**Kick-off memo: unmanned cargo helicopter**

A co-operative that supplies mountain huts and forestry crews wants an unmanned petrol helicopter for loads that people now carry up on foot. It will buy 60 a year and run them with its own crews, who also do the servicing.

**What it must do**
- Lift 50 kg, slung below the craft. Crews hook the load on and off on the ground. Their sling ends in two shackles with a 10 mm pin and a 14 mm jaw.
- Fly for 30 minutes with that load.
- Follow a preset route out of sight and send back a picture. The engine must stop by radio, and by hand at the craft.

**Limits**
- Empty mass: 90 kg at most, so that four people can lift it.
- Turning rotor: 4 m across at most, for the pads at the huts.
- With the lifting blades off, it must fit a van bay 3.2 m long, 1.5 m wide and 1.4 m high.
- Two people must be able to roll it across a yard.
- It works in rain and dust.

**What is given**
- The engine, which the crews already service: a water-cooled 390 cc flat twin with 20.6 kW at 6,000 rpm and a 14 V generator. Its rear face has a 115.9 mm register and four M8 holes, 76 mm to each side of the crank, 74 mm below it and 64 mm above it. The crank's end is 20 mm thick with a 6 mm key.
- The battery is 12.8 V.
- The navigation computer (150 x 90 x 50 mm) and the data link (110 x 64 x 34 mm) match the ground stations.

**Cost**
Aim for a works cost of 30,000 euros a craft, with the engine and a share of the tooling.

Processes and suppliers are open. Please come back with a layout, the sums behind it and a frank list of its weak spots.

## Design

**1. What 143 kg in the air asks for**

I size for the limits: 90 kg empty, 50 kg of load and 3.4 kg of petrol, so 143 kg or 1,407 N of lift. At sea level a 3.6 m rotor (10.2 m²) pushes air down at √(1,407 / (2 x 1.225 x 10.2)) = 7.5 m/s. That is 10.6 kW in theory, and 16.3 kW at a rotor efficiency of 0.65. The tail takes about 2.1 kW more. Hover therefore needs 18.4 of the engine's 20.6 kW, before the losses in the gears and what the generator takes.

A 3.0 m rotor would suit the pads better, but it needs 19.5 kW for lift alone and leaves too little for the tail.

**2. One rotor and a tail, because of the van's roof**

Two rotors on one axis would need no tail. But each tip can dip 94 mm at 3° of tilt, so they need at least 190 mm between them. The head already stands 1,225 mm high, and 1,415 mm is over the van's limit. So there is one main rotor, with a tail rotor 1,832 mm behind the mast.

The engine sits ahead of the mast, and tank and boom behind it. A 1.5 kg steel bar in the nose trims the balance, since a tilting hub can't hold up a tail-heavy craft.

**3. A two-blade hub that tilts on one bolt**

Three blades would need a hinge each. Two blades share one 12 mm teeter bolt, and each comes off for the van with one 12 mm bolt and an M4 pin.
- A blade of about 3.0 kg pulls with 3.0 x 0.9 m x 89.7² = 22 kN. Its 7075 spar has 26 x 10 mm left beside the bush: 84 MPa.
- The spar is bonded between two hand-laid shells of glass cloth and epoxy, with foam behind it. Pressed phenolic would save hours per blade, but it is brittle, and a breaking blade can kill. Laminate is denser, so its skin is 1.1 mm thick instead of the 1.5 mm that I'd give phenolic: a blade gains about 0.4 kg, and its weight hardly moves back. The tail blades still have phenolic shells and need laminate too.
- The teeter stops at 3°. There the tip passes about 35 mm over the tail rotor, before bending and pitch.

**4. Sharing the blade forces with a stabiliser bar**

At 20° of pitch a blade resists with 3.0 x 0.135² / 12 x 89.7² x 0.32 = 12 N m; I allow 15. At the links, 49 mm from the blade's axis, that is 306 N. A mixing lever with arms of 17.5 and 25 mm sends 59 % to the swashplate and the rest to the stabiliser. That is 180 N, 47 mm from the mast. The nearest of three servos, 61.5 mm out, then pushes with up to 180 x (1/3 + 2 x 47 / (3 x 61.5)) = 152 N; it can give 8 N m / 38 mm = 210 N.

**5. Seven to one in two steps**

Crank speed must fall from 6,000 to 857 rpm. One bevel pair with a 14-tooth pinion of module 2 would need a wheel 196 mm across. A 25 : 35 spur pair first brings that down to 140 mm, and lifts the drive line 45 mm above the crank.
- The mast gets 32.8 N m x 7 = 230 N m.
- A centrifugal clutch lets the engine start unloaded, and a freewheel lets the rotor overrun it.
- A second pinion on the crown wheel drives the tail, so the tail keeps turning if the engine stops.
- The bevels are bought lapped.

**6. A tail that needs more in reserve**

Hover torque is 181 N m, so the tail must push with 99 N. Its 550 mm rotor turns at 5,143 rpm and needs a mean lift coefficient of 0.86 for that, which is high. At 20° of pitch its two 0.08 kg blades resist with 3.1 N m together. The servo is rated at 2.5 N m and peaks at 4, so it can hold full pitch for short moments only and must give way to a stronger one.

**7. A sheet box, and a boom that needn't be carbon**

The frame is a riveted box of 5052 sheet: 2 mm sides and a 3 mm deck under the gear case. The engine hangs on a 14 mm bulkhead. Its register and the clutch housing's spigot share one bore there, which lines up crank and clutch.

The boom is 0.8 mm sheet, rolled with twelve bends and welded. At the rear saddle the tail's push gives 99 N x 1,276 mm / 14,900 mm³ = 8 MPa. It weighs about 1.2 kg, so a carbon tube could save less than that, at a far higher price.

**8. Standing, rolling and hooking on**

Four legs of 30 x 20 x 2 mm box section in 7075 carry two loop skids. At a 2 g landing, with the load already down, each front leg takes 585 N, since the mast stands nearer to the front pair. That acts 244 mm out from the end of the cross bar: 128 MPa. The bar itself, 25 x 15 mm inside the legs' ends, takes up to 585 x 257 / 690 = 218 MPa at its M6 holes. Two front wheels clear the floor; raise the tail and the craft rolls on them.

Each shackle hangs from a 12 mm lug beside the frame, 34 mm behind the mast.

**9. Processes for 60 a year**

| Family | Process | What it asks of the shape |
|---|---|---|
| Frame, trays, stays | laser-cut sheet, some folded | bend radii of one thickness or more |
| Gear case, hub, grips, levers | milled aluminium | pockets with cutter radii |
| Mast, gearbox shafts, spindles | turned and ground steel | seats that step down toward the ends |
| Ducts, mounts, fairings, pod shell | printed nylon powder | walls of about 2 to 3 mm, no tooling |
| Covers | vacuum-formed ASA | two halves, split down the middle |
| Main blade shells | glass cloth and epoxy, laid by hand in moulds | two open halves with draft |
| Tank | rotationally moulded polyethylene | 4 mm wall, round corners |

Injection moulds for the many nylon pieces would weigh on so few craft.

**10. Bought parts, wiring and hoses**

Bought: engine, clutch shoes, freewheel, bevels, bearings, servos, radiator, battery, sensors and cameras.

Most leads from above pass the deck through two grommets and join in looms. Three sealed plugs connect them to the controller, which comes out downward on a belly hatch. A relay for the radio stop sits in series with the stop button. Two coolant hoses run from the nose radiator to the engine, and a short fuel hose drops from the tank to its pump.

**Making order**
1. Rivet deck and sides.
2. Build the gearbox on the bench, with mast and clutch drum, and bolt it to the deck.
3. Add belly, rails and landing gear.
4. Slide in the engine on its bulkhead, with exhaust, intake and radiator.
5. Fit battery and tank, then boom, tail drive and tail rotor.
6. Hang the pod; fit servos, swashplate, hub, stabiliser and blades. Pick the shim that sets the hub's end play.
7. Fit the trim bar, covers and duct.

**Service**
- Once the duct and a harness clip in each cover are undone, the covers come off on screws, latches and ball studs.
- The blade grips have grease nipples.
- The gear case has a level sight and a magnetic drain plug.

**Check against the brief**

| Target | Verdict |
|---|---|
| 50 kg load | at sea level hover needs 18.4 of 20.6 kW by calculation, before gears and generator, whose share is to be worked out, then tested; missed at 1,500 m, where even an 80 kg craft has no power left over |
| 30 minutes | 4.6 litres at 0.3 kg/kWh give 37 minutes, or 33 at the engine's full 20.6 kW; to be tested |
| 90 kg empty | budget 76 kg, perhaps 80; to be weighed |
| Rotor 4 m | met: 3.6 m |
| Van bay | met: 2.91 x 1.35 x 1.23 m, or 1.36 m high with the stabiliser bar rocked to its stop, and 3.18 m long once the tail rotor has moved back; tail rotor at any angle |
| Rolling | wheels fitted; to be tried on rough yards |
| Route, picture, two ways to stop | equipment fitted, to be tested; the stop button is out of safe reach while the rotor turns |
| Rain and dust | sealed controller, servos and plugs, and an air cleaner; to be tested |
| Given engine, battery, units and shackles | met: 116 mm bore for the 115.9 mm register, M8 holes and 6 mm key as given; 12.8 V; both units at their given sizes; 12 mm lugs with 10.5 mm holes for the 14 mm jaws and 10 mm pins |
| 30,000 euros | not costed; quotes and hours, with the engine and a share of the tooling, must be added up before release; sheet boom and printed nylon serve it, laminate blade shells don't |

**Weak spots**
- Thin air: at 1,500 m the full 143 kg needs 18.4 x 1.08 = 19.9 kW, and the engine gives about 20.6 x 0.86 = 17.7 kW. The load must shrink there. A 4 m rotor would help, but makes the craft about 3.4 m long, too long for the van. How high are the huts, and would lighter loads do there?
- The tail rotor has little push in reserve. By my estimate its servo already works near its rated torque in the heaviest hover, and above it at full pitch. It needs wider blades with laminate shells, and a servo that can hold them at full pitch all the time; both are to be worked out together. Laminate alone would add about 25 g to each of the present blades, by my estimate, and 3.1 x 105 / 80 = 4.1 N m is more than the servo's peak.
- The gap between main blade tips and tail rotor is small. The tail rotor must move back 270 mm, clear of the tips: 2.91 + 0.27 = 3.18 m still fits the van, but the nose needs more ballast; how much is to be worked out.
- The tail blades' phenolic shells are brittle. The life of main and tail blades must be proved on a whirl stand.
- The hub has no built-in coning angle, so lift bends the blade roots, by my estimate with 120 N m at the hub's face. The hub's arms must be milled at a coning angle, to be worked out together with the height of the teeter bolt, since blades whose mass lies above the bolt shake the craft, and these already lie 34 mm above it.
- The sling can't be dropped in flight. Hooks that take the same shackles and open together by radio must replace the two lugs. How both are sure to open is to be worked out, since a load left on one side would tip the craft.
- The stop button lies 0.37 m behind the mast, under blades that turn about 1.1 m above the floor. Until the rotor stands still, only the radio can stop the engine safely, and nobody may hook on a load. Must the hand stop work while the rotor turns? Then it needs a pull line that ends outside the rotor's circle and can't get into either rotor in flight.

The model that follows has none of this yet. Its release waits for the costing, the hub, the load hooks, the tail rotor with its blades, servo and new place, and the answers about the huts and the hand stop.

design.py (build123d, millimetres) builds the pieces and their assembly, and ends with product, the parts list, where each made piece names the folder of its shop programs. Its other words: bodies: what moves as one, the first standing still; joins: how the copies of a body hold; joints: a tree, each at 0 in the pose drawn; stops: copies that meet at the end of a range; loops: pins that close a linkage; couples: gears, screws, belts and cables; cables: drawn only; order: each copy with the way it comes from, and how far; show: about six seconds of the product at work; carries: the load of its use; yearly: how many are made in a year; spec: the ratings, loads, sizes and flows of such a product; drives: what moves each axis; tools: tool points with their payload; balances: it walks, flies, swims or balances. Part 1 of 6:

FILE: design.py
"""Unmanned cargo helicopter with a 390 cc flat twin, a teetering rotor and a stabiliser bar.
The mast is x = 0, the nose points to -x, the floor is z = 0, and the craft's right is +y."""

from contextlib import contextmanager
from functools import cache
from math import acos, asin, atan, atan2, cos, degrees, hypot, pi, radians, sin, sqrt, tan

from build123d import *


# ---------------------------------------------------------------- shapes that many pieces share


def spans(points, blends):
    """A polyline as Bezier spans: each inner corner is rounded over the given parts of its two flanks."""
    out, last = [], points[0]
    for a, p, b, (before, after) in zip(points, points[1:], points[2:], blends):
        start = p + (a - p) * before
        out += [[last, start]] * ((start - last).length > 1e-6) + [[start, p, last := p + (b - p) * after]]
    return [*out, [last, points[-1]]]


def inside(net, wall):
    """The net one wall further in; its rim stays in the middle plane and in the end plane."""
    rows, columns = len(net), len(net[0])
    normal = lambda i, j: (net[i + 1][j + 1] - net[i][j]).cross(net[i][j + 1] - net[i + 1][j]).normalized()

    def moved(i, j):
        near = [normal(a, b) for a in (i - 1, i) for b in (j - 1, j) if 0 <= a < rows - 1 and 0 <= b < columns - 1]
        mean = sum(near, Vector()) / len(near)
        move = mean.normalized() * (2 * wall / (1 + mean.length))
        return net[i][j] - Vector(move.X * (i < rows - 1), move.Y * (i > 0 and 0 < j < columns - 1), move.Z)
    return [[moved(i, j) for j in range(columns)] for i in range(rows)]


def skinned(net, along, across):
    """A smooth half body under a net of points, closed by its middle plane and its end plane."""
    rows = [spans(row, across) for row in net]
    faces = []
    for k, span in enumerate(rows[0]):
        lines = [spans([row[k][m] for row in rows], along) for m in range(len(span))]
        faces += [Face.make_bezier_surface(list(poles)) for poles in zip(*lines)]
    rim = lambda *curves: [Edge.make_bezier(*poles) for curve in curves for poles in curve]
    seam = Edge.make_line(net[-1][0], net[-1][-1])
    middle = rim(rows[0], *(spans([row[j] for row in net], along) for j in (0, -1)))
    return Solid(Shell([*faces, Face(Wire([*middle, seam])), Face(Wire([*rim(rows[-1]), seam]))])).fix()


def rounded(points, radius):
    """A polygon with its corners rounded; a third number is that corner's own radius."""
    with BuildSketch() as sketch:
        Polygon(*[p[:2] for p in points], align=None)
        for p in points:
            if size := p[2] if len(p) > 2 else radius:
                fillet(sketch.vertices().sort_by_distance((*p[:2], 0))[0], size)
    face = sketch.sketch.face()
    return face if face.normal_at().Z > 0 else -face


def both_sides(half):
    """An outline from the half of it that has v >= 0."""
    return [*half, *[(u, -v, *r) for u, v, *r in half[::-1] if v]]


def disc(d, u=0, v=0):
    return Face(Wire.make_circle(d / 2, Plane((u, v, 0))))


def plate(u0, v0, u1, v1, radius=0):
    return rounded([(u0, v0), (u1, v0), (u1, v1), (u0, v1)], radius)


def lobes(*circles):
    """The outline that is stretched round two circles (u, v, radius)."""
    (u0, v0, a), (u1, v1, b) = circles
    heading, lean = atan2(v1 - v0, u1 - u0), acos((a - b) / hypot(u1 - u0, v1 - v0))
    near = [(u0 + a * cos(heading + t), v0 + a * sin(heading + t)) for t in (lean, pi, -lean)]
    far = [(u1 + b * cos(heading + t), v1 + b * sin(heading + t)) for t in (-lean, 0, lean)]
    return Face(Wire([Edge.make_three_point_arc(*near), Edge.make_line(near[2], far[0]), Edge.make_three_point_arc(*far), Edge.make_line(far[2], near[0])]))


def blended(radius, *outlines):
    """The outlines as one, with the corners between them filled to this radius."""
    whole = (Sketch() + list(outlines)).face()
    face = Face(whole.outer_wire().offset_2d(radius).offset_2d(-radius))
    return face if face.normal_at().Z > 0 else -face


def polar(radius, *angles):
    return [(radius * cos(radians(a)), radius * sin(radians(a))) for a in angles]


def corners(u, v, u0=0, v0=0):
    return [(u0 + a * u, v0 + b * v) for a in (-1, 1) for b in (-1, 1)]


# Outlines are drawn in (y, z) across x, in (x, z) across y, and in (x, y) across z.
X, Y, Z = Vector(1, 0, 0), Vector(0, 1, 0), Vector(0, 0, 1)
ACROSS = {"x": (X, lambda at: Plane.YZ.offset(at)), "y": (Y, lambda at: Plane.XZ.offset(-at)), "z": (Z, lambda at: Plane.XY.offset(at))}


def prism(axis, start, end, outline):
    way, plane = ACROSS[axis]
    return Solid.extrude(plane(start) * outline, way * (end - start))


def pad(axis, start, end, *outlines, mode=Mode.ADD):
    """Extrudes the outlines into the piece that is being built."""
    way, plane = ACROSS[axis]
    extrude([plane(min(start, end)) * outline for outline in outlines], amount=abs(end - start), dir=way, mode=mode)


def pocket(axis, start, end, *outlines):
    pad(axis, start, end, *outlines, mode=Mode.SUBTRACT)


def keep(axis, outline):
    pad(axis, -3000, 3000, outline, mode=Mode.INTERSECT)


def holes(axis, start, end, d, *points):
    pocket(axis, start, end, *[disc(d, *p) for p in points or [(0, 0)]])


def bosses(axis, start, end, d, *points):
    pad(axis, start, end, *[disc(d, *p) for p in points or [(0, 0)]])


def seat(axis, mouth, floor, d, point=(0, 0), lead=0.5):
    """A bore for a fit, with a lead-in at its mouth."""
    way, plane = ACROSS[axis]
    holes(axis, mouth, floor, d, point)
    add(Solid.make_cone(d / 2 + lead, d / 2, lead, Plane(plane(mouth).from_local_coords(point), z_dir=way * (floor - mouth))), mode=Mode.SUBTRACT)


def rod(a, b, d):
    a, b = Vector(a), Vector(b)
    return Solid.make_cylinder(d / 2, (b - a).length, Plane(a, z_dir=b - a))


def stepped(start, outside, inside=(), edge=0.5):
    """The half section (r, z) of a turned piece; outside and inside: (diameter, z at which it ends). Outer corners are chamfered."""
    def chain(steps):
        heights = [start, *(z for _, z in steps)]
        return [(d / 2, z) for (d, _), *ends in zip(steps, heights, heights[1:]) for z in ends]
    points, out = [Vector(p) for p in chain(outside) + chain(inside or [(0, outside[-1][1])])[::-1]], []
    for a, p, b in zip(points[-1:] + points, points, points[1:] + points[:1]):
        convex = (p - a).cross(b - p).Z > 0 and p.X > 0 and min((p - a).length, (b - p).length) > 2 * edge + 0.2
        out += [p + (a - p).normalized() * edge, p + (b - p).normalized() * edge] if convex and edge else [p]
    return [(round(p.X, 3), round(p.Y, 3)) for p in out]


def turn(profile, mode=Mode.ADD):
    """Revolves a half section about z into the piece that is being built."""
    revolve(Plane.XZ * Face(Wire.make_polygon(profile)), Axis.Z, mode=mode)


def turned(profile):
    with BuildPart() as piece:
        turn(profile)
    return piece.part


def bent(points, radius):
    """The centre line of a bent tube or rod."""
    with BuildLine() as path:
        FilletPolyline(*points, radius=radius)
    return path.wire()


def tube(points, radius, d, wall=0):
    ring = Face(Wire.make_circle(d / 2), [Wire.make_circle(d / 2 - wall)] if wall else [])
    return Solid.sweep(Plane(points[0], z_dir=Vector(points[1]) - Vector(points[0])) * ring, bent(points, radius))


def folded(points, t):
    """The section of bent sheet: points follow the face that has the metal on its left; bends are one thickness inside."""
    ps = [Vector(p) for p in points]
    lefts = [Z.cross(b - a).normalized() for a, b in zip(ps, ps[1:])]
    shifts = [lefts[0], *((m + n) / (1 + m.dot(n)) for m, n in zip(lefts, lefts[1:])), lefts[-1]]
    radii = [(0, 0), *((2 * t, t) if m.cross(n).Z > 0 else (t, 2 * t) for m, n in zip(lefts, lefts[1:])), (0, 0)]
    return rounded([(p.X, p.Y, r[0]) for p, r in zip(ps, radii)] + [((p + s * t).X, (p + s * t).Y, r[1]) for p, s, r in zip(ps, shifts, radii)][::-1], 0)


def foil_half(row, side):
    """The upper or lower Bezier spans of an aerofoil. row: x, leading and trailing y, thickness, height, pitch, 0 for a foil to 1 for a flat root;
    a last number is the trailing edge's thickness, if that isn't 1."""
    x, lead, trail, thick, z, pitch, flat, blunt = (*row, 1)[:8]
    shape = [((0, 0), (0, 0)), ((0.005, 0.8), (0.03, 1)), ((0.33, 1.12), (0.5, 1)), ((0.72, 0.6), (0.97, 1))]
    points = [(lead + (trail - lead) * (a + (c - a) * flat), thick / 2 * (b + (d - b) * flat)) for (a, b), (c, d) in shape] + [(trail, blunt / 2), (trail, 0)]
    points = [Vector(x, y, side * h + z - y * tan(radians(pitch))) for y, h in points]
    return [*spans(points[:-1], [(0.9, 0.4), (0.6, 0.5), (0.25, 0.5)]), points[-2:]]


def foil(rows):
    """A blade along x through aerofoil sections."""
    return Solid.make_loft([Wire([Edge.make_bezier(*poles) for side in (1, -1) for poles in foil_half(row, side)]) for row in rows], ruled=True)


def tooth_half(teeth, module, radius, backlash, shift=0.0):
    """Half the angle that an involute tooth of 20 degrees takes at this radius."""
    involute = lambda a: tan(a) - a
    pitch, pressure = teeth * module / 2, radians(20)
    thick = pi * module / 2 + 2 * shift * module * tan(pressure) - backlash
    return thick / 2 / pitch + involute(pressure) - involute(acos(min(pitch * cos(pressure) / radius, 1)))


def spur_outline(teeth, module, backlash):
    """Involute teeth, the first on +x."""
    root, tip, edges = module * (teeth / 2 - 1.25), module * (teeth / 2 + 1), []
    radii = [root + 0.3 * module + (tip - root - 0.3 * module) * k / 4 for k in range(5)]
    halves = [tooth_half(teeth, module, r, backlash) for r in radii]
    foot = halves[0] + 0.22 * module / root
    for k in range(teeth):
        spot = lambda r, a: (r * cos(a + 2 * pi * k / teeth), r * sin(a + 2 * pi * k / teeth))
        up, down = ([spot(r, s * a) for r, a in zip(radii, halves)] for s in (-1, 1))
        edges += [Edge.make_line(spot(root, -foot), up[0]), Edge.make_three_point_arc(up[0], up[2], up[4]), Edge.make_line(up[4], down[4]),
                  Edge.make_three_point_arc(down[4], down[2], down[0]), Edge.make_line(down[0], spot(root, foot)),
                  Edge.make_line(spot(root, foot), spot(root, 2 * pi / teeth - foot))]
    return Face(Wire(edges))


def bevel_teeth(teeth, mate, module, face, shift=0.0):
    """The toothed cone of a bevel gear: its apex is the origin, it lies toward -z, and the first tooth is on +x."""
    cone, reach = atan2(teeth, mate), module * hypot(teeth, mate) / 2
    virtual, ring = teeth / cos(cone), []
    heights = [(shift + h) * module for h in (-1.25, -shift, 0.5 - shift / 2, 1)]
    for k in range(teeth):
        for side, order in ((-1, heights), (1, heights[::-1])):
            for h in order:
                half = tooth_half(virtual, module, virtual * module / 2 + h, 0.1 * module, shift) * (virtual * module / 2 + h)
                r, depth = reach * sin(cone) + h * cos(cone), reach * cos(cone) - h * sin(cone)
                angle = 2 * pi * k / teeth + side * half / r
                ring.append((r / depth * cos(angle), r / depth * sin(angle)))
    rim = lambda s, h: (s * (reach * sin(cone) + h * cos(cone)), -s * (reach * cos(cone) - h * sin(cone)))
    small, top, foot = 1 - face / reach, heights[-1] + 0.2, heights[0] - 0.5
    blank = [rim(small, foot), rim(small, top), rim(1, top), rim(1, foot)]
    depths = (-rim(small, top)[1] - 0.5, -rim(1, foot)[1] + 0.5)
    flanks = Solid.make_loft([Wire.make_polygon([(u * depth, v * depth, -depth) for u, v in ring]) for depth in depths], ruled=True)
    return flanks & Solid.revolve(Plane.XZ * Face(Wire.make_polygon([(0, blank[0][1]), *blank, (0, blank[-1][1])])), 360, Axis.Z)


# ---------------------------------------------------------------- standard parts
CLEAR = {3: 3.4, 4: 4.5, 5: 5.5, 6: 6.6, 8: 9}  # holes for screws
# m5 on a shaft under a large or a roller bearing, k5 under a small ball bearing, M7 in a housing, which is warmed so that the ring drops in; play for retaining compound
TIGHT, FIRM, SNUG, GLUED = 0.012, 0.006, 0.01, 0.03
CUP_FIT, SPIGOT_PLAY = 0.03, 0.1  # R6 for a drawn needle cup in light metal; H8/e8 on a spigot
PITCH = {3: 0.5, 4: 0.7, 5: 0.8, 6: 1, 8: 1.25, 10: 1.5, 12: 1.75}
CAP_HEADS = {3: (5.5, 2.5), 4: (7, 3), 5: (8.5, 4), 6: (10, 5), 8: (13, 6)}  # ISO 4762: head, key
BUTTON_HEADS = {4: (7.6, 2.2, 2.5), 5: (9.5, 2.75, 3), 6: (10.5, 3.3, 4)}  # ISO 7380: head, height, key
LOCK_NUTS = {3: (5.5, 2.4, 4), 4: (7, 3.2, 5), 5: (8, 4.7, 6.2), 6: (10, 5.2, 7), 8: (13, 6.8, 9.2), 10: (16, 8.4, 11.4), 20: (30, 18, 24)}  # ISO 10511: flats, hexagon, height
THIN_NUTS = {6: (10, 3), 12: (18, 6), 16: (24, 8), 24: (36, 12)}  # ISO 4035: flats, height
SHOULDERS = {5: (4, 7, 9, 4), 6: (5, 9.5, 10, 4.5), 10: (8, 13, 16, 7), 12: (10, 16, 18, 9)}  # shoulder: thread, its length, head, its height
BEARINGS = {"688": (8, 16, 5), "6901": (12, 24, 6), "6902": (15, 28, 7), "6002": (15, 32, 9), "6203": (17, 40, 12), "6804": (20, 32, 7), "6906": (30, 47, 9), "6005": (25, 47, 12),
            "6205": (25, 52, 15), "6810": (50, 65, 7), "NJ202": (15, 35, 11), "NJ303": (17, 47, 14), "81104": (20, 35, 10), "AX816": (8, 16, 5.5)}
BEARING_KINDS = {**dict.fromkeys(("6002", "6203", "6906"), "C3 ball"), **dict.fromkeys(("6901", "6804"), "sealed 2RS C3 ball"), "6810": "sealed thin-section ball",
                 "NJ202": "cylindrical roller", "NJ303": "cylindrical roller", "81104": "thrust", "AX816": "needle thrust"}  # the last is an AX 3.5 8 16 with its plate CP 2 8 16
NEEDLE_CUPS = {"HK2016.2RS": (20, 26, 16), "BK2816": (28, 35, 16)}  # the first is sealed, the second has a closed end
SNAP_RINGS, RING_GROOVE = {"SW20": (19.2, 22.7, 1.2), "SB32": (29.3, 33.3, 1.2)}, 1.3  # for a shaft and for a bore: inside, outside, thickness
INSERT, STANDOFF, BALL_STUD = (5, 8), (10, 10), (10, 11)  # M4 insert: diameter, length; M6 standoff: flats, thread; ball stud: ball, its centre's height
WASHERS = {4: (4.3, 9, 0.8), 5: (5.3, 10, 1), 6: (6.4, 12, 1.6)}  # ISO 7089
O_RING, O_RING_GROOVE = (33, 2), (32.6, 38, 1.5)  # bore, cord; inside, outside, depth: it is squeezed by a quarter
TAPPING, PILOT, TAPPING_CLEAR = 3.5, 2.8, 3.9  # screws in plastic
RIVET, RIVET_HOLE, CLINCH_HOLE, CLINCH_BODY = 4, 4.1, {4: 5.4, 5: 6.4}, {4: 7.9, 5: 8.7}
GROMMETS = {12: (8, 16), 16: (12, 21), 20: (15, 25), 40: (32, 48)}  # hole: bore, flange
BALL, BALL_WIDTH, BALL_REACH = 8, 11, 20  # ball ends with an M3 bolt and an M4 shank
EYE_WIDTH, PIVOT_BUSH = 5.9, (5, 7)
STRETCH = 0.25  # a side, of rubber that holds by its grip


def hexagon(flats):
    return Face(Wire.make_polygon(polar(flats / sqrt(3), *range(0, 360, 60))))


@cache
def make_screw(d, length):
    head, key = CAP_HEADS[d]
    with BuildPart() as screw:
        turn([(0, -length), (0.39 * d, -length), (d / 2, 0.12 * d - length), (d / 2, 0), (head / 2, 0), (head / 2, 0.9 * d), (head / 2 - 0.1 * d, d), (0, d)])
        pocket("z", 0.45 * d, d, hexagon(key))
    return screw.part


@cache
def make_button_screw(d, length):
    head, high, key = BUTTON_HEADS[d]
    with BuildPart() as screw:
        turn([(0, -length), (0.39 * d, -length), (d / 2, 0.12 * d - length), (d / 2, 0), (head / 2, 0), (head / 2, 0.15 * high), (0.45 * head, 0.4 * high), (0.62 * key, high), (0, high)])
        pocket("z", 0.4 * high, high, hexagon(key))
    return screw.part


@cache
def make_tapping_screw(length):
    with BuildPart() as screw:
        turn([(0, -length), (0.35, -length), (TAPPING / 2, 2.8 - length), (TAPPING / 2, 0), (3.3, 0), (3.3, 1.7), (2.2, 2.9), (0, 2.9)])
        pocket("z", 1.4, 3, plate(-1.7, -0.4, 1.7, 0.4), plate(-0.4, -1.7, 0.4, 1.7))
    return screw.part


@cache
def make_shoulder_screw(d, length):
    thread, reach, head, high = SHOULDERS[d]
    with BuildPart() as screw:
        turn(stepped(-length - reach, [(thread, -length), (d - 0.03, 0), (head, high)], edge=0.3))
        pocket("z", 0.35 * high, high, hexagon(d / 2))
    return screw.part


@cache
def make_lock_nut(d):
    flats, hex_high, high = LOCK_NUTS[d]
    with BuildPart() as nut:
        pad("z", 0, hex_high, hexagon(flats))
        turn([(0, hex_high), (0.47 * flats, hex_high), (0.4 * flats, high), (0, high)])
        holes("z", 0, high, d)
    return nut.part


@cache
def make_clinch_nut(d):
    return turned(stepped(-0.9, [(CLINCH_HOLE[d], 0), (CLINCH_BODY[d], 2)], [(d, 2)], 0))


@cache
def make_grommet(hole, panel):
    """The quick-fit kind: a flange on one side of the sheet, and a tapered lip that snaps out on the other."""
    bore, flange, seat = (d / 2 for d in (*GROMMETS[hole], hole))
    return turned([(bore, -3), (seat - 0.6, -3), (seat + 0.6, 0), (seat, 0), (seat, panel), (flange, panel), (flange - 1, panel + 2), (bore, panel + 2)])


@cache
def make_rivet(grip):
    return turned([(0, -grip - 2.4), (2.2, -grip - 1.7), (3.5, -grip), (RIVET / 2, -grip), (RIVET / 2, 0), (3.5, 0), (2.2, 1.7), (0, 2.4)])


@cache
def make_ring(bore, outside, width):
    return turned(stepped(0, [(outside, width)], [(bore, width)], 0))


@cache
def make_stud(d, length):
    return turned(stepped(-length, [(d, 0)], edge=0.4))


@cache
def make_inner_ring(size):
    bore, outside, width = BEARINGS[size]
    return turned(stepped(0, [(round(bore + 0.32 * (outside - bore), 1), width)], [(bore, width)], 0.3))


@cache
def make_outer_ring(size):
    bore, outside, width = BEARINGS[size]
    inner, race = round(bore + 0.32 * (outside - bore), 1) + 0.1, outside - 0.25 * (outside - bore)
    return turned(stepped(0, [(outside, width)], [(race, 0.3), (inner, width - 0.3), (race, width)], 0.3))


@cache
def make_shaft_washer(size):
    """The half of a thrust bearing that sits on the shaft, with the rollers."""
    bore, outside, width = BEARINGS[size]
    return turned(stepped(width / 3 + 0.03, [(outside - 0.2, width)], [(bore, width)], 0))


@cache
def make_housing_washer(size):
    bore, outside, width = BEARINGS[size]
    return make_ring(bore + 1, outside, width / 3)


@cache
def make_needle_cup(size):
    """Its needles run on the hardened shaft."""
    bore, outside, width = NEEDLE_CUPS[size]
    return turned(stepped(0, [(outside, width)], [(bore, width - 1.5), (0, width)] if size.startswith("BK") else [(bore, width)], 0))


@cache
def make_snap_ring(size):
    with BuildPart() as snap_ring:
        add(make_ring(*SNAP_RINGS[size]))
        pocket("z", 0, RING_GROOVE, plate(-30, -1.5, 0, 1.5))
    return snap_ring.part


@cache
def make_grease_nipple():
    with BuildPart() as nipple:
        turn([(0, -5.5), (3, -5.5), (3, 3), (2.2, 4.5), (2.2, 6), (3.25, 7.5), (3.25, 8.5), (2, 10.5), (0, 10.5)])
        pad("z", 0, 3, hexagon(7))
    return nipple.part


@cache
def make_insert():
    return turned(stepped(-INSERT[1], [(INSERT[0], 0)], [(4, 0)], 0))


@cache
def make_standoff(length):
    flats, reach = STANDOFF
    with BuildPart() as standoff:
        pad("z", 0, length, hexagon(flats))
        add(make_stud(6, reach))
        holes("z", length - reach - 2, length, 6)
    return standoff.part


@cache
def make_ball_stud():
    ball, high = BALL_STUD
    with BuildPart() as stud:
        bosses("z", -STANDOFF[1], high, 6)
        pad("z", 0, 3, hexagon(8))
        with Locations((0, 0, high)):
            Sphere(ball / 2)
    return stud.part


def key_outline(width, length, u=0, v=0):
    """A round-ended key that lies along v."""
    return lobes((u, v - (length - width) / 2, width / 2), (u, v + (length - width) / 2, width / 2))


@cache
def make_key(width, high, length, form="A"):
    """DIN 6885, with round ends or, in form B, square ones: it lies along z, with its back on x = 0."""
    with BuildPart() as key:
        pad("x", 0, high, key_outline(width, length) if form == "A" else plate(-width / 2, -length / 2, width / 2, length / 2))
    return key.part


@cache
def make_link_ball():
    with BuildPart() as ball:
        Sphere(BALL / 2)
        Cylinder(2.2, BALL_WIDTH)
        holes("z", -BALL, BALL, 3.05)
    return ball.part


@cache
def make_link_socket():
    with BuildPart() as socket:
        Cylinder(6.5, 3.6)
        add(Solid.make_cone(1.7, 3.4, 3.5, Plane.YZ.offset(5.5)))
        bosses("x", 9, BALL_REACH, 6.8)
        holes("x", 8, BALL_REACH, 4)
        Sphere(BALL / 2 + 0.03, mode=Mode.SUBTRACT)
    return socket.part


@cache
def make_eye_bolt(d, length):
    with BuildPart() as bolt:
        Cylinder(5, EYE_WIDTH)
        bosses("x", 4, length, d)
        holes("z", -5, 5, 5)
    return bolt.part


@cache
def make_sealed_box(length, width, high):
    """A sealed electronic unit with a mounting ear at each end and a socket on its +y side."""
    with BuildPart() as unit:
        pad("z", 0, high, plate(-length / 2, -width / 2, length / 2, width / 2, 6))
        fillet(unit.edges().group_by(Axis.Z)[-1], 3)
        pad("z", 0, 3, plate(-length / 2 - 14, -9, length / 2 + 14, 9, 5))
        pad("y", width / 2, width / 2 + 8, plate(-12, high / 2 - 6, 12, high / 2 + 6, 3))
        holes("z", 0, 3, CLEAR[4], *ears(length))
    return unit.part


def ears(length, u=0, v=0):
    return [(u - length / 2 - 7, v), (u + length / 2 + 7, v)]


@cache
def make_dowel(d, length):
    return turned(stepped(0, [(d, length)]))


@cache
def make_washer(d):
    return make_ring(*WASHERS[d])


@cache
def make_spring_pin(d, length):
    with BuildPart() as pin:
        turn(stepped(0, [(d, length)], [(0.6 * d, length)], 0.25))
        pocket("z", 0, length, plate(-0.06 * d, -d, 0.06 * d, 0))
    return pin.part


@cache
def make_o_ring():
    bore, cord = O_RING
    with BuildPart() as seal:
        Torus((bore + cord) / 2, cord / 2)
    return seal.part


@cache
def make_shaft_seal(bore, outside, width):
    """Its air side is z = 0; the lip is drawn as it sits on the shaft."""
    lip, rim = bore / 2, outside / 2
    return turned([(lip + 1.5, 0), (rim - 0.4, 0), (rim, 0.7), (rim, width - 0.7), (rim - 0.4, width), (rim - 1.4, width), (rim - 1.4, 2), (lip + 2.2, 2), (lip + 2.2, width - 0.4), (lip + 1.6, width - 0.4), (lip, 0.72 * width), (lip + 1.4, 2)])


def plain_nut(d, flats, high):
    with BuildPart() as nut:
        pad("z", 0, high, hexagon(flats))
        holes("z", 0, high, d)
    return nut.part


@cache
def make_thin_nut(d):
    return plain_nut(d, *THIN_NUTS[d])


@cache
def make_nut(d):
    return plain_nut(d, *LOCK_NUTS[d][:2])


# ---------------------------------------------------------------- frame
DRIVE_Z = 727  # the bevel pinions, the tail shaft and the tail rotor
SPUR_MODULE, SPUR_TEETH, SPUR_PLAY = 1.5, (25, 35), 0.12
SPUR_GAP = SPUR_MODULE * sum(SPUR_TEETH) / 2
CRANK_Z = DRIVE_Z - SPUR_GAP
FRAME_HALF, SHEET, DECK_SHEET, FLANGE = 92, 2, 3, 24
SIDE_Y = FRAME_HALF + SHEET
BELLY_Z, DECK_Z, TRAY_Z = 482, 649, 765
ENGINE_X, BULKHEAD_T = -186, 14
SIDE_FRONT, DECK_X, BELLY_X, TRAY_X = ENGINE_X - 7, (-118, 392), (-150, 345), (138, 330)
PAN_FOOT, PAN_ANGLE, PAN_LENGTH = (351, BELLY_Z), 20, 154
PAN_TOP = (PAN_FOOT[0] + PAN_LENGTH * cos(radians(PAN_ANGLE)), PAN_FOOT[1] + PAN_LENGTH * sin(radians(PAN_ANGLE)))
SIDE_OUTLINE = [(SIDE_FRONT, BELLY_Z), PAN_FOOT, PAN_TOP, (556, 612), (570, 640), (570, TRAY_Z - 2), (TRAY_X[0], TRAY_Z - 2), (108, DECK_Z - 2), (-124, DECK_Z - 2), (-164, 758), (SIDE_FRONT, 758)]
SIDE_LOUVRES = [(90, z, 134, z + 5) for z in (510, 518)]
SIDE_WINDOWS = [[(160, 664), (290, 664), (160, 728)], [(330, 728), (215, 728), (345, 664), (400, 664), (400, 728)], [(450, 650), (535, 650), (535, 738), (450, 738)]]
DECK_RIVETS = [(x, DECK_Z - 16) for x in (-110, -50, 10, 70, 220, 376)]
BELLY_RIVETS = [(x, BELLY_Z + 15) for x in (-135, -20, 110, 220, 332)]
TRAY_RIVETS = [(x, TRAY_Z - 15) for x in (160, 310)]
PAN_RIVETS = [(u, 15) for u in (25, 130)]
LEG_X, HANGER_X, BRACKET_BOLTS = (-170, 300), 34, (520, 578)
BULKHEAD_SCREWS = [(ENGINE_X + BULKHEAD_T / 2, z) for z in (630, 690, 725)]
ENGINE_BOLTS = [(y, z) for y in (-76, 76) for z in (-74, 64)]  # y, and z from the crank
# The engine's register and the spigot of the gearbox's bell lie in one bore of the bulkhead, which so lines the crank up with the clutch drum
BELL_D, BELL_BORE, SPIGOT, BELL_BOLTS = 116, 108, 5, [(side * y, z) for y, z in ((50, -44), (62, 24)) for side in (-1, 1)]
SADDLE_X, SADDLE_T, SADDLE_SCREWS, SADDLE_TOP = (425, 556), 10, (648, 750), 796
CASE_FEET = corners(62, 62)
FILLER_X, BATTERY_X, BATTERY = 234, 24, (150, 65, 92)  # 12.8 V, 12 Ah
BATTERY_RIVETS = [(BATTERY_X + x, 606) for x in (-60, -20, 40, 60)]
TANK_STRAP, TANK_OUTLET = (156, 147), (-40, 45)  # length and height that the strap spans; the fuel spigot
strap_feet = lambda size: [(side * (size[0] / 2 + 11), 0) for side in (-1, 1)]
FUEL_PUMP, FUEL_PUMP_AT, RECEIVER, RECEIVER_AT = (80, 40, 40), (217, 40), (60, 36, 18), (116, 0)  # on the deck and on the rear pan
DECK_CABLES, DECK_GLAND = [(135, 55), (135, -55)], 40
DECK_STUDS, REAR_STUD = [(x, DECK_Z - 16) for x in (-85, 290)], (500, 750)  # the covers snap on to ball studs here
CONTROLLER_X, CONTROLLER_SCREWS, HATCH_WINDOW, HATCH_SCREWS = 175, corners(78, 52), (87, 61), corners(96, 56)
ALTIMETER, ALTIMETER_X = (86, 60, 19), -57
BELLY_GLAND, PAN_GLAND = (ALTIMETER_X, -60), (56, 0)  # for the cables of the altimeter and of the pod


def pan_place():
    return Pos(PAN_FOOT[0], 0, PAN_FOOT[1]) * Rot(0, -PAN_ANGLE, 0)


def channel(t, down=False):
    """The section of a pan that fits between the frame's sides; the outside of its web is v = 0."""
    points = [(-FRAME_HALF, FLANGE), (-FRAME_HALF, 0), (FRAME_HALF, 0), (FRAME_HALF, FLANGE)]
    return folded([(-u, -v) for u, v in points] if down else points, t)


@cache
def make_frame_side():
    pan = [(p.X, p.Z) for u, v in PAN_RIVETS for p in [(pan_place() * Pos(u, 0, v)).position]]
    with BuildPart() as side:
        pad("y", 0, SHEET, rounded(SIDE_OUTLINE, 4))
        pocket("y", 0, SHEET, *[rounded(window, 8) for window in SIDE_WINDOWS], *[plate(*louvre, 2) for louvre in SIDE_LOUVRES])
        holes("y", 0, SHEET, RIVET_HOLE, *DECK_RIVETS, *BELLY_RIVETS, *TRAY_RIVETS, *BATTERY_RIVETS, *pan)
        holes("y", 0, SHEET, CLEAR[6], *BULKHEAD_SCREWS, *DECK_STUDS, REAR_STUD, *[(x, z) for x in (*LEG_X, HANGER_X) for z in BRACKET_BOLTS])
        holes("y", 0, SHEET, CLEAR[5], *[(x, z) for x in SADDLE_X for z in SADDLE_SCREWS])
    return side.part


@cache
def make_deck():
    with BuildPart() as deck:
        pad("x", *DECK_X, channel(DECK_SHEET, down=True))
        holes("y", -100, 100, RIVET_HOLE, *[(x, z - DECK_Z) for x, z in DECK_RIVETS])
        holes("y", -100, 100, CLEAR[6], *[(x, z - DECK_Z) for x, z in DECK_STUDS])
        holes("z", -DECK_SHEET, 0, 44)  # the mast's nut
        holes("z", -DECK_SHEET, 0, CLEAR[6], *CASE_FEET)
        holes("z", -DECK_SHEET, 0, DECK_GLAND, *DECK_CABLES)
        holes("z", -DECK_SHEET, 0, CLINCH_HOLE[4], *ears(FUEL_PUMP[0], *FUEL_PUMP_AT))
    return deck.part


@cache
def make_belly():
    with BuildPart() as belly:
        pad("x", *BELLY_X, channel(SHEET))
        holes("y", -100, 100, RIVET_HOLE, *[(x, z - BELLY_Z) for x, z in BELLY_RIVETS])
        pocket("z", 0, SHEET, plate(CONTROLLER_X - HATCH_WINDOW[0], -HATCH_WINDOW[1], CONTROLLER_X + HATCH_WINDOW[0], HATCH_WINDOW[1], 8))
        holes("z", 0, SHEET, CLINCH_HOLE[4], *[(CONTROLLER_X + x, y) for x, y in HATCH_SCREWS])
        holes("z", 0, SHEET, CLEAR[4], *ears(ALTIMETER[0], ALTIMETER_X))
        holes("z", 0, SHEET, 12, BELLY_GLAND)
    return belly.part


@cache
def make_hatch():
    """The controller stands on it and comes out with it, downward"""
    long, wide = HATCH_WINDOW[0] + 17, HATCH_WINDOW[1] + 8
    with BuildPart() as hatch:
        pad("z", -SHEET, 0, plate(-long, -wide, long, wide, 8))
        holes("z", -SHEET, 0, CLEAR[4], *HATCH_SCREWS)
        holes("z", -SHEET, 0, TAPPING_CLEAR, *CONTROLLER_SCREWS)
    return hatch.part


@cache
def make_rear_pan():
    with BuildPart() as pan:
        pad("x", 6, PAN_LENGTH - 4, channel(SHEET))
        holes("y", -100, 100, RIVET_HOLE, *PAN_RIVETS)
        holes("z", 0, SHEET, 40, PAN_GLAND)
        holes("z", 0, SHEET, CLEAR[4], *[(RECEIVER_AT[0], u) for u, _ in ears(RECEIVER[0])])
    return pan.part


@cache
def make_tank_tray():
    with BuildPart() as tray:
        pad("x", *TRAY_X, channel(SHEET, down=True))
        holes("y", -100, 100, RIVET_HOLE, *[(x, z - TRAY_Z) for x, z in TRAY_RIVETS])
        holes("z", -SHEET, 0, CLINCH_HOLE[4], *[(FILLER_X + x, side * STRAP_Y) for x, _ in strap_feet(TANK_STRAP) for side in (-1, 1)])
        holes("z", -SHEET, 0, 24, (FILLER_X + TANK_OUTLET[0], TANK_OUTLET[1]))
    return tray.part


@cache
def make_engine_bulkhead():
    """Its origin is the crank's axis on the engine's rear face."""
    with BuildPart() as bulkhead:
        pad("x", 0, BULKHEAD_T, plate(-FRAME_HALF, -88, FRAME_HALF, 78, 8))
        holes("x", 0, BULKHEAD_T, BELL_D)
        holes("x", 0, BULKHEAD_T, 6, *BELL_BOLTS)
        holes("x", 0, BULKHEAD_T, CLEAR[8], *ENGINE_BOLTS)
        for side in (-1, 1):
            holes("y", side * FRAME_HALF, side * (FRAME_HALF - 18), 6, *[(x - ENGINE_X, z - CRANK_Z) for x, z in BULKHEAD_SCREWS])
    return bulkhead.part


# ---------------------------------------------------------------- landing gear and rails
RAIL_D, RAIL_WALL, RAIL_Y, RAIL_Z, RAIL_X = 22, 1.5, 160, 552, (-288, 724)
LEG_TOP, LEG_SECTION, LEG_WALL, LEG_R, LEG_SPLAY = 457, (30, 20), 2, 160, 12.5
LEG_BOLTS = (70, SIDE_Y + 11)  # y of the bolts through the leg's top
SKID_D, SKID_WALL, SKID_R, SKID_GAP, SKID_OUT, SKID_Y, SKID_Z = 20, 1.5, 42, 123, 14, 362, 10
SKID_PATH = [(-148, SKID_GAP), (-345, SKID_GAP), (-280, 0), (462, 0), (412, SKID_GAP), (279, SKID_GAP)]
LEG_END, LEG_PIN = 138, 168  # up the leg from the lower skid tube
SKID_SLEEVE, WHEEL_SLEEVE, SADDLE_HIGH = (6.2, 8, 24), (5.2, 7, SKID_D), 13  # the screws clamp through these, not through the hollow tube
WHEEL_AXLE, WHEEL_D, WHEEL_WIDTH, WHEEL_SHEET = (-372, 49), 84, 19.6, 3
WHEEL_BOLTS = [tuple(Vector(SKID_PATH[2]) + (Vector(SKID_PATH[1]) - Vector(SKID_PATH[2])).normalized() * s)[:2] for s in (34, 62)]
POD_CLAMP_X, GUARD_PIN_X = (620, 708), -272
RAIL_CLAMP_X, RAIL_CLAMP_HALF, RAIL_CLAMP_BOLTS, LOAD_LUG = 323, 14, (-20, 20), 12


def leg_frame(side=1):
    """On the lower skid tube at x = 0: y runs up the leg, and z to the left."""
    return Pos(0, side * SKID_Y, SKID_Z) * Rot(90 + side * LEG_SPLAY, 0, 0)


def leg_path():
    end, up = (leg_frame() * Pos(0, LEG_END, SKID_OUT)).position, leg_frame().y_axis.direction
    high = LEG_TOP - LEG_SECTION[1] / 2
    return [Vector(0, 56, high), end + up * ((high - end.Z) / up.Z), end]


@cache
def make_leg():
    wide, deep = LEG_SECTION
    section = Face(plate(-wide / 2, -deep / 2, wide / 2, deep / 2, 3).outer_wire(), [plate(LEG_WALL - wide / 2, LEG_WALL - deep / 2, wide / 2 - LEG_WALL, deep / 2 - LEG_WALL, 1).outer_wire()])
    with BuildPart() as leg:
        sweep(Plane(leg_path()[0], x_dir=X, z_dir=Y) * section, bent(leg_path(), LEG_R))
        holes("z", LEG_TOP - 30, LEG_TOP, CLEAR[6], (0, LEG_BOLTS[0]))
        holes("z", LEG_TOP - 30, LEG_TOP, CLEAR[8], (0, LEG_BOLTS[1]))
        add(leg_frame() * prism("z", 0, 30, disc(CLEAR[6], 0, LEG_PIN)), mode=Mode.SUBTRACT)
    return leg.part


CROSS_BAR, CROSS_HALF = (25, 15), 118


@cache
def make_cross_bar():
    wide, deep = CROSS_BAR
    with BuildPart() as cross:
        pad("y", -CROSS_HALF, CROSS_HALF, plate(-wide / 2, -deep / 2, wide / 2, deep / 2, 3))
        for y, d in zip(LEG_BOLTS, (6, 8)):
            holes("z", -deep, deep, CLEAR[d], (0, y), (0, -y))
        holes("x", wide / 2 - 17, wide / 2, 5)
    return cross.part


@cache
def make_tie_down_eye():
    with BuildPart() as eye:
        pad("y", -2, 2, disc(18, 0, 12))
        holes("y", -2, 2, 10, (0, 12))
        turn(stepped(-12, [(5, 0), (10, 4)]))
    return eye.part


@cache
def make_leg_extension():
    with BuildPart() as extension:
        pad("z", SKID_OUT - 7.8, SKID_OUT + 7.8, plate(-12.5, -5, 12.5, LEG_PIN + 30, 3))
        pocket("z", 0, 30, key_outline(13, 62, 0, 76))
        holes("z", 0, 30, 9, (0, 30))
        holes("x", -20, 20, SKID_D, (0, 0), (SKID_GAP, 0))
        holes("z", 0, 30, 6, (0, 0), (0, SKID_GAP))
        holes("z", 0, SKID_SLEEVE[2] - SADDLE_HIGH, SKID_SLEEVE[1] + 0.2, (0, 0), (0, SKID_GAP))
        holes("z", 0, 30, CLEAR[6], (0, LEG_PIN))
    return extension.part


@cache
def make_skid():
    with BuildPart() as skid:
        add(tube([(x, y, 0) for x, y in SKID_PATH], SKID_R, SKID_D, SKID_WALL))
        holes("z", -SKID_D, SKID_D, SKID_SLEEVE[1] + 0.2, *[(x, y) for x in LEG_X for y in (0, SKID_GAP)])
        holes("z", -SKID_D, SKID_D, WHEEL_SLEEVE[1] + 0.2, *WHEEL_BOLTS)
    return skid.part


@cache
def make_skid_saddle():
    with BuildPart() as saddle:
        pad("x", -12, 12, rounded([(-10.5, 2), (10.5, 2), (10.5, 8), (6, SADDLE_HIGH), (-6, SADDLE_HIGH), (-10.5, 8)], 1))
        holes("x", -12, 12, SKID_D)
        holes("z", 0, SADDLE_HIGH, SKID_SLEEVE[1] + 0.2)
    return saddle.part


@cache
def make_wheel_bracket():
    with BuildPart() as bracket:
        pad("z", -WHEEL_SHEET / 2, WHEEL_SHEET / 2, *[lobes((*WHEEL_AXLE, 9), (*bolt, 9)) for bolt in WHEEL_BOLTS], lobes(*[(*bolt, 9) for bolt in WHEEL_BOLTS]), rounded([WHEEL_AXLE, *WHEEL_BOLTS], 0))
        holes("z", -2, 2, CLEAR[5], *WHEEL_BOLTS)
        holes("z", -2, 2, CLEAR[6], WHEEL_AXLE)
        holes("z", -2, 2, 11, (-328, 43))
        holes("z", -2, 2, 7, (-350, 45))
    return bracket.part


@cache
def make_wheel():
    with BuildPart() as wheel:
        Cylinder(WHEEL_D / 2, 14)
        fillet(wheel.edges().filter_by(GeomType.CIRCLE), 3)
        pocket("z", -10, 10, *[Rot(0, 0, 72 * k) * rounded([(6, 0), (*polar(35, -31)[0], 5), (37, 0, 20), (*polar(35, 31)[0], 5)], 4) for k in range(5)])
        Cylinder(9, WHEEL_WIDTH)
        holes("z", -10, 10, 8.3)
    return wheel.part


def bracket(wide, foot, thick=22):
    """What carries a rail on the frame's side: its origin is on the side's outer face, at floor height."""
    reach, swell = RAIL_Y - SIDE_Y, [(thick, BELLY_Z + 10), (12, BELLY_Z + 22, 7)] * (thick > 12)
    pad("x", -wide / 2, wide / 2, rounded([(0, foot), (thick, foot), *swell, (12, RAIL_Z - 12, 7), (reach - 22, RAIL_Z - 12, 7), (reach - 12, RAIL_Z - 21),
                                           (reach + 16, RAIL_Z - 21, 8), (reach + 16, RAIL_Z + 15, 8), (12, RAIL_Z + 15, 5.5), (12, RAIL_Z + 36), (0, RAIL_Z + 36)], 2))
    seat("x", wide / 2, -wide / 2, RAIL_D + 0.2, (reach, RAIL_Z))
    holes("x", -wide, wide, 13, (24, RAIL_Z + 1), (42, RAIL_Z + 1))
    holes("y", 0, 13, CLEAR[6], *[(0, z) for z in BRACKET_BOLTS])
    holes("z", RAIL_Z, RAIL_Z + 15, CLEAR[5], (0, reach))
    holes("z", RAIL_Z - 21, RAIL_Z, 5, (0, reach))


@cache
def make_leg_bracket():
    with BuildPart() as piece:
        bracket(26, LEG_TOP)
        holes("z", LEG_TOP, LEG_TOP + 26, 8, (0, LEG_BOLTS[1] - SIDE_Y))
    return piece.part


@cache
def make_load_hanger():
    with BuildPart() as piece:
        bracket(20, LEG_TOP - 8, LOAD_LUG)
        holes("y", 0, LOAD_LUG, 10.5, (0, LEG_TOP + 3))  # takes the sling's shackle, DIN 82101 size 0.4: pin 10, jaw 14
    return piece.part


@cache
def make_rail():
    with BuildPart() as rail:
        bosses("x", *RAIL_X, RAIL_D)
        holes("x", *RAIL_X, RAIL_D - 2 * RAIL_WALL)
        holes("z", -RAIL_D, RAIL_D, CLEAR[5], *[(x, 0) for x in (*LEG_X, HANGER_X, GUARD_PIN_X)])
        holes("y", -RAIL_D, RAIL_D, CLEAR[5], *[(x, 0) for x in POD_CLAMP_X])
    return rail.part


@cache
def make_rail_clamp():
    """A slit collar: the upper bolt draws it shut, and the lower one takes an accessory. Its origin is on the rail's axis."""
    with BuildPart() as clamp:
        pad("x", -6, 6, plate(-RAIL_CLAMP_HALF, -26, RAIL_CLAMP_HALF, 26, 2))
        holes("x", -6, 6, RAIL_D + 0.05)
        pocket("x", -6, 6, plate(-2, 0, 2, 26))
        holes("y", -RAIL_CLAMP_HALF, RAIL_CLAMP_HALF, CLEAR[4], *[(0, z) for z in RAIL_CLAMP_BOLTS])
    return clamp.part


@cache
def make_rail_plug():
    bore = RAIL_D - 2 * RAIL_WALL
    return turned(stepped(-10, [(bore + 0.04, 0), (RAIL_D, 3)], [(bore - 4, 0), (0, 3)])[:-1])


# ---------------------------------------------------------------- transmission: 25 : 35 spur and 14 : 70 bevel, 7 : 1
# The case's origin is where the pinions' axis meets the mast. It is filled with oil up to the level plug, so that all bevel teeth dip, and its fins stand in the
# downwash that comes in round the mast; lid, cover and cap are laid on flange sealant.
BEVEL_MODULE, BEVEL_TEETH, BEVEL_FACE, BEVEL_SHIFT = 2, (14, 70), 20, 0.3
CASE_R, CASE_WALL, CASE_TOP, CASE_BOTTOM, CASE_FLOOR = 71.5, 2.5, 34, DECK_Z - DRIVE_Z, -58
CASE_FRONT, CASE_REAR, PINION_SEAT, SPUR_X = -107, 99, 75, (-105, -89)
SPUR_COVER_T, LID_T, REAR_CAP_T, DRAIN, OIL_LEVEL, OIL_WAYS = 16, 8, 9, (82, -52), (-97, -13), [(-19, -26), (19, -26)]
CASE_NOSE, HEAD_SEAT, SPUR_DOWELS = 38, 74, [(-31, -47), (31, -47)]
FIN_PITCH, FIN_THICK, FIN_GAPS, FIN_REACH, FIN_TOP = 12, 3, 7, 85, 14
MAST_SEAL, MAST_SLEEVE, INPUT_SEAL, INPUT_SLEEVE, TAIL_SEAL = (30, 47, 7), (25, 30, 12.5), (35, 45, 7), (30, 35, 8), (15, 26, 7)
FREEWHEEL, FREEWHEEL_Z, FREEWHEEL_KEY, FREEWHEEL_KEY_FLOOR, CLUTCH_KEY, CLUTCH_HUB = (30, 62, 16), 124, (8, 5, 16, "B"), 12, (6, 6, 18), (158, 180)
FREEWHEEL_END, PINION_KEY, PINION_KEY_FLOOR, PINION_KEYWAY = FREEWHEEL_Z + FREEWHEEL[2], (5, 5, 18), 5.5, 10.8
BELL_BACK, BELL_FACE, BELL_LUG, BELL_VENTS = -119, ENGINE_X + BULKHEAD_T, 8, polar(46, 15, 165, 195, 270, 345)
LID_Z = DRIVE_Z + CASE_TOP + LID_T
LID_SCREWS = polar(80, 38, 142, 218, 322) + [(80, 19), (80, -19)]
LID_DOWELS, LID_SLOT = [(-81, 24), (90, 0)], (5.05, 6)  # the front dowel places the lid; the rear one clocks it, in a slot that points at the front one
SPUR_SCREWS = [(y, z) for y in (-32, 32) for z in (26, -24, -70)]
REAR_SCREWS = corners(19, 19)
TOWER_SCREWS, TOWER_TOP, TOWER_CAP_SCREWS = polar(37, 45, 135, 225, 315), 880, polar(28.5, 60, 180, 300)
FILL_PLUGS = polar(57, 83, 200)  # breather, and the sensor that counts the crown wheel's teeth
COVER_ARM_SCREWS = [(-38, 52), (-38, 68)]
MAST_D, TEETER_Z, POST_D, POST_TOP, POST_SCREW_Z = 25, 1100, 16, 1174, 1164
TEETER_BOLT = (12, 60)
CROWN_KEY, WASHOUT_KEY, CROWN_KEY_Z, WASHOUT_Z = (8, 7, 40), (5, 5, 20), 698, 1036
MAST = stepped(622, [(20, 646), (17.6, 649.5), (MAST_D + TIGHT, 721), (30, 727), (MAST_D + TIGHT, TOWER_TOP + 1), (MAST_D - 0.05, TEETER_Z + 14), (POST_D - 0.03, POST_TOP)])
INPUT_SHAFT = stepped(78, [(15 + FIRM, 87), (20, 89), (SPUR_MODULE * (SPUR_TEETH[0] + 2), 105), (33.5, 107), (FREEWHEEL[0] + TIGHT, FREEWHEEL_END - 0.5)])  # z runs forward from the mast
SPUR_WHEEL = stepped(0, [(24, 1), (SPUR_MODULE * (SPUR_TEETH[1] + 2), 17), (22.8, 19)], [(17, 19)])
CLUTCH_DRUM = stepped(FREEWHEEL_Z, [(74, FREEWHEEL_END), (104, 178)], [(FREEWHEEL[1] - 0.04, FREEWHEEL_END), (54, FREEWHEEL_END + 3), (98, 178)])
TOWER = stepped(LID_Z - 5, [(52, LID_Z), (86, LID_Z + 6), (52, TOWER_TOP - 22), (66, TOWER_TOP)], [(43, TOWER_TOP - 12), (47 - SNUG, TOWER_TOP)])
SERVO_ANGLES, SERVO_HORN, SERVO_HIGH, SERVO_FEET = (60, 180, 300), 38, 62, [(-21, -33), (21, -33)]
SWASH_Z, SWASH_BALL_R, SWASH_LUG_Z = 988, 61.5, 967


def servo_place(angle):
    """On the horn's outer face: x runs along the horn, toward the mast, and y up."""
    return Rot(0, 0, angle) * Location(Plane((SWASH_BALL_R + SERVO_HORN, -BALL_WIDTH / 2, LID_Z + SERVO_HIGH), x_dir=-X, z_dir=Y))


def servo_feet(angle):
    return [tuple((servo_place(angle) * Pos(x, 0, z)).position)[:2] for x, z in SERVO_FEET]

def case_outlines():
    return [disc(2 * (CASE_R + CASE_WALL)), plate(CASE_FRONT, -CASE_NOSE, -58, CASE_NOSE, 2), plate(60, -26, CASE_REAR, 26, 2), *[disc(14, *p) for p in LID_SCREWS[:4]]]


@cache
def make_gear_case():
    comb, gap = (FIN_GAPS * FIN_PITCH + FIN_THICK) / 2, (FIN_PITCH - FIN_THICK) / 2
    roots = [(x, round(sqrt((CASE_R + CASE_WALL) ** 2 - (abs(x) - gap) ** 2) + 0.5)) for k in range(FIN_GAPS) for x in [FIN_PITCH * (k + 0.5 - FIN_GAPS / 2)]]
    with BuildPart() as case:
        pad("z", FIN_TOP, CASE_TOP, blended(10.5, *case_outlines()))
        pad("z", CASE_FLOOR - 4, FIN_TOP, blended(10.5, *case_outlines(), plate(-comb, -FIN_REACH, comb, FIN_REACH, 1)))
        pocket("z", CASE_FLOOR - 4, FIN_TOP, *[plate(x - gap, side * y, x + gap, side * FIN_REACH) for x, y in roots for side in (-1, 1)])
        pad("z", CASE_BOTTOM, CASE_FLOOR - 4, blended(10.5, disc(64), plate(CASE_FRONT, -CASE_NOSE, -20, CASE_NOSE, 2), *[lobes((0, 0, 12), (x, y, 10)) for x, y in CASE_FEET]))
        pocket("y", -40, 40, plate(DRAIN[0], -90, 110, -26))
        holes("z", CASE_FLOOR, CASE_TOP, 2 * CASE_R)
        bosses("z", CASE_FLOOR, CASE_FLOOR + 5, 57)
        seat("z", CASE_FLOOR + 5, CASE_FLOOR + 5 - MAST_SEAL[2], MAST_SEAL[1])
        seat("z", CASE_BOTTOM, CASE_BOTTOM + 15, 52)
        holes("z", CASE_BOTTOM, CASE_FLOOR, 44)
        holes("x", 66, DRAIN[0], 10, (0, DRAIN[1]))
        holes("x", -87, -66, 6.5, *OIL_WAYS)
        holes("z", CASE_BOTTOM, CASE_FLOOR - 4, 6, *CASE_FEET)
        holes("z", CASE_TOP - 16, CASE_TOP, 4, *LID_SCREWS)
        holes("z", CASE_TOP - 9, CASE_TOP, 5, *LID_DOWELS)
        pocket("x", CASE_FRONT, -87, lobes((0, 0, 29.5), (0, -SPUR_GAP, 22.5)))
        holes("y", 20, CASE_NOSE, 10, OIL_LEVEL)
        holes("x", CASE_FRONT, CASE_FRONT + 9, 6, *SPUR_DOWELS)
        seat("x", -87, -HEAD_SEAT, BEARINGS["NJ303"][1] - SNUG)
        seat("x", -87, -78, 32 - SNUG, (0, -SPUR_GAP))
        holes("x", -HEAD_SEAT, -66, 40)
        holes("x", CASE_FRONT, CASE_FRONT + 16, 5, *SPUR_SCREWS)
        seat("x", CASE_REAR, PINION_SEAT, 40 - SNUG)
        holes("x", 66, PINION_SEAT, 35)
        holes("x", CASE_REAR - 12, CASE_REAR, 4, *REAR_SCREWS)
    return case.part


@cache
def make_spur_cover():
    """With the bell round the clutch, by which it is screwed to the engine's bulkhead."""
    front, crank = CASE_FRONT - SPUR_COVER_T, (0, -SPUR_GAP)
    about_crank = lambda points: [(y, z - SPUR_GAP) for y, z in points]
    with BuildPart() as cover:
        pad("x", BELL_FACE, BELL_FACE + BELL_LUG, blended(8.5, disc(BELL_D, *crank), *[lobes((*crank, 8), (*bolt, 8)) for bolt in about_crank(BELL_BOLTS)]))
        bosses("x", BELL_FACE, BELL_BACK, BELL_D, crank)
        bosses("x", BELL_FACE - SPIGOT, BELL_FACE, BELL_D - SPIGOT_PLAY, crank)
        holes("x", BELL_FACE - SPIGOT, front, BELL_BORE, crank)
        pad("x", BELL_BACK, CASE_FRONT, plate(-CASE_NOSE, CASE_BOTTOM + 1, CASE_NOSE, CASE_TOP - 1, 7))
        pad("x", front, BELL_BACK, blended(8.5, disc(BELL_D, *crank), plate(-CASE_NOSE, 0, CASE_NOSE, CASE_TOP - 1, 7)))
        seat("x", CASE_FRONT, CASE_FRONT - 11, BEARINGS["NJ202"][1] - SNUG)
        holes("x", CASE_FRONT - 11, CASE_FRONT - 12, 29)
        seat("x", CASE_FRONT, CASE_FRONT - 9, BEARINGS["6906"][1] - SNUG, crank)
        holes("x", front, CASE_FRONT - 9, INPUT_SEAL[1], crank)
        holes("x", CASE_FRONT - 9, CASE_FRONT, 6, *SPUR_DOWELS)
        holes("x", front, CASE_FRONT, CLEAR[5], *SPUR_SCREWS)
        holes("x", front, front + 5.5, 10, *SPUR_SCREWS)
        holes("x", front, BELL_BACK, 12, *about_crank(BELL_VENTS))
        holes("x", BELL_FACE, BELL_FACE + BELL_LUG, CLEAR[6], *about_crank(BELL_BOLTS))
    return cover.part


@cache
def make_rear_cap():
    with BuildPart() as cap:
        pad("z", 0, REAR_CAP_T, plate(-25, -25, 25, 25, 6))
        holes("z", 0, 1, 35)
        holes("z", 0, REAR_CAP_T, 22)
        seat("z", REAR_CAP_T, REAR_CAP_T - TAIL_SEAL[2], TAIL_SEAL[1])
        holes("z", 0, REAR_CAP_T, CLEAR[4], *REAR_SCREWS)
    return cap.part


@cache
def make_gear_lid():
    front, rear = (Vector(p) for p in LID_DOWELS)
    with BuildPart() as lid:
        pad("z", 0, LID_T, blended(5.5, *case_outlines(), *[Rot(0, 0, angle) * plate(40, -56, 128, -20, 6) for angle in SERVO_ANGLES],
                                   *[lobes((0, 0, 20), (COVER_ARM_SCREWS[1][0], side * COVER_ARM_SCREWS[1][1], 9)) for side in (-1, 1)]))
        seat("z", LID_T, 0, 52)
        holes("z", 0, LID_T, CLEAR[4], *LID_SCREWS)
        holes("z", LID_T - 4.4, LID_T, 8, *LID_SCREWS)
        holes("z", 0, LID_T, 5, *TOWER_SCREWS, LID_DOWELS[0])
        pocket("z", 0, LID_T, Plane(rear, x_dir=Z.cross(front - rear), z_dir=Z) * key_outline(*LID_SLOT))
        holes("z", 0, LID_T, 4, *[p for angle in SERVO_ANGLES for p in servo_feet(angle)], *[(x, side * y) for x, y in COVER_ARM_SCREWS for side in (-1, 1)])
        holes("z", 0, LID_T, 10, *FILL_PLUGS)
    return lid.part


def case_plug(reach, high):
    with BuildPart() as plug:
        turn(stepped(-reach, [(10, 0), (11, high)]))
        pad("z", 0, 5, hexagon(14))
    return plug.part


@cache
def make_breather():
    return case_plug(LID_T, 20)


@cache
def make_drain_plug():
    return case_plug(10, 6)


@cache
def make_level_plug():
    return case_plug(8, 6)


SENSOR_TIP = 8.8  # below the pinions' axis, close over the crown wheel's teeth


@cache
def make_speed_sensor():
    return case_plug(LID_Z - DRIVE_Z + SENSOR_TIP, 16)


@cache
def make_mast_tower():
    with BuildPart() as tower:
        turn(TOWER)
        holes("z", LID_Z, LID_Z + 6, CLEAR[5], *TOWER_SCREWS)
        holes("z", TOWER_TOP - 12, TOWER_TOP, 4, *TOWER_CAP_SCREWS)
    return tower.part


SCISSOR_ROOT, SCISSOR_KNEE = (27, 902), (68, 908)


@cache
def make_tower_cap():
    with BuildPart() as cap:
        bosses("z", 0, 5, 68)
        holes("z", 0, 5, 41)
        pad("z", 5, SCISSOR_ROOT[1] - TOWER_TOP + 6, plate(SCISSOR_ROOT[0] - 5.5, -3, SCISSOR_ROOT[0] + 5.5, 7, 2))
        holes("y", -3, 7, 4, (SCISSOR_ROOT[0], SCISSOR_ROOT[1] - TOWER_TOP))
        holes("z", 0, 5, CLEAR[4], *TOWER_CAP_SCREWS)
    return cap.part


@cache
def make_mast():
    with BuildPart() as mast:
        turn(MAST)
        pocket("x", MAST_D / 2 - 4, 20, key_outline(CROWN_KEY[0], CROWN_KEY[2], 0, CROWN_KEY_Z))
        pocket("x", MAST_D / 2 - 3, 20, key_outline(WASHOUT_KEY[0], WASHOUT_KEY[2], 0, WASHOUT_Z))
        holes("y", -20, 20, TEETER_BOLT[0], (0, TEETER_Z))
        holes("y", -20, 20, 5, (0, POST_SCREW_Z))
    return mast.part


# Bevel gears come lapped from a gear maker, since the shop has no bevel generator.
# They are Zerol gears (spiral angle 0), whose thrust is small and always out of mesh; their curved teeth are drawn straight
@cache
def make_crown_wheel():
    with BuildPart() as wheel:
        add(Rot(0, 0, 180 / BEVEL_TEETH[1]) * bevel_teeth(*BEVEL_TEETH[::-1], BEVEL_MODULE, BEVEL_FACE, -BEVEL_SHIFT))
        turn([(0, -50.5), (20, -50.5), (21, -49.5), (21, -28), (30, -23), (68, -23), (68, -17), (21, -15), (21, -6), (0, -6)])
        holes("z", -63, 0, MAST_D)
        pocket("z", -63, 0, plate(0, -4, 15.8, 4))
    return wheel.part


def pinion(shaft, key_z):
    with BuildPart() as gear:
        add(bevel_teeth(*BEVEL_TEETH, BEVEL_MODULE, BEVEL_FACE, BEVEL_SHIFT))
        turn(shaft)
        for side in (-1, 1) * bool(key_z):
            pocket("x", side * PINION_KEY_FLOOR, side * 10, key_outline(PINION_KEY[0], PINION_KEY[2], 0, key_z))
    return gear.part


@cache
def make_drive_pinion():
    return pinion(stepped(CASE_FRONT - 11, [(15 + TIGHT, CASE_FRONT), (17 + TIGHT, -HEAD_SEAT), (23, -70)]), (CASE_FRONT - HEAD_SEAT - BEARINGS["NJ303"][2]) / 2)


@cache
def make_tail_pinion():
    return pinion(stepped(-126, [(15, -CASE_REAR), (17 + FIRM, -PINION_SEAT), (23, -70)]), 0)


@cache
def make_spur_wheel():
    with BuildPart() as wheel:
        turn(SPUR_WHEEL)
        pocket("z", 1, 17, disc(80) - spur_outline(SPUR_TEETH[1], SPUR_MODULE, SPUR_PLAY))
        pocket("z", 0, 19, plate(-PINION_KEYWAY, -PINION_KEY[0] / 2, PINION_KEYWAY, PINION_KEY[0] / 2))
    return wheel.part


@cache
def make_input_shaft():
    with BuildPart() as shaft:
        turn(INPUT_SHAFT)
        pocket("z", -SPUR_X[1], -SPUR_X[0], disc(80) - spur_outline(SPUR_TEETH[0], SPUR_MODULE, SPUR_PLAY))
        pocket("x", FREEWHEEL_KEY_FLOOR, 16, key_outline(FREEWHEEL_KEY[0], FREEWHEEL_KEY[2] + FREEWHEEL_KEY[0], 0, FREEWHEEL_Z + FREEWHEEL[2] / 2))
        holes("z", FREEWHEEL_END - 20, FREEWHEEL_END, 6)
    return shaft.part
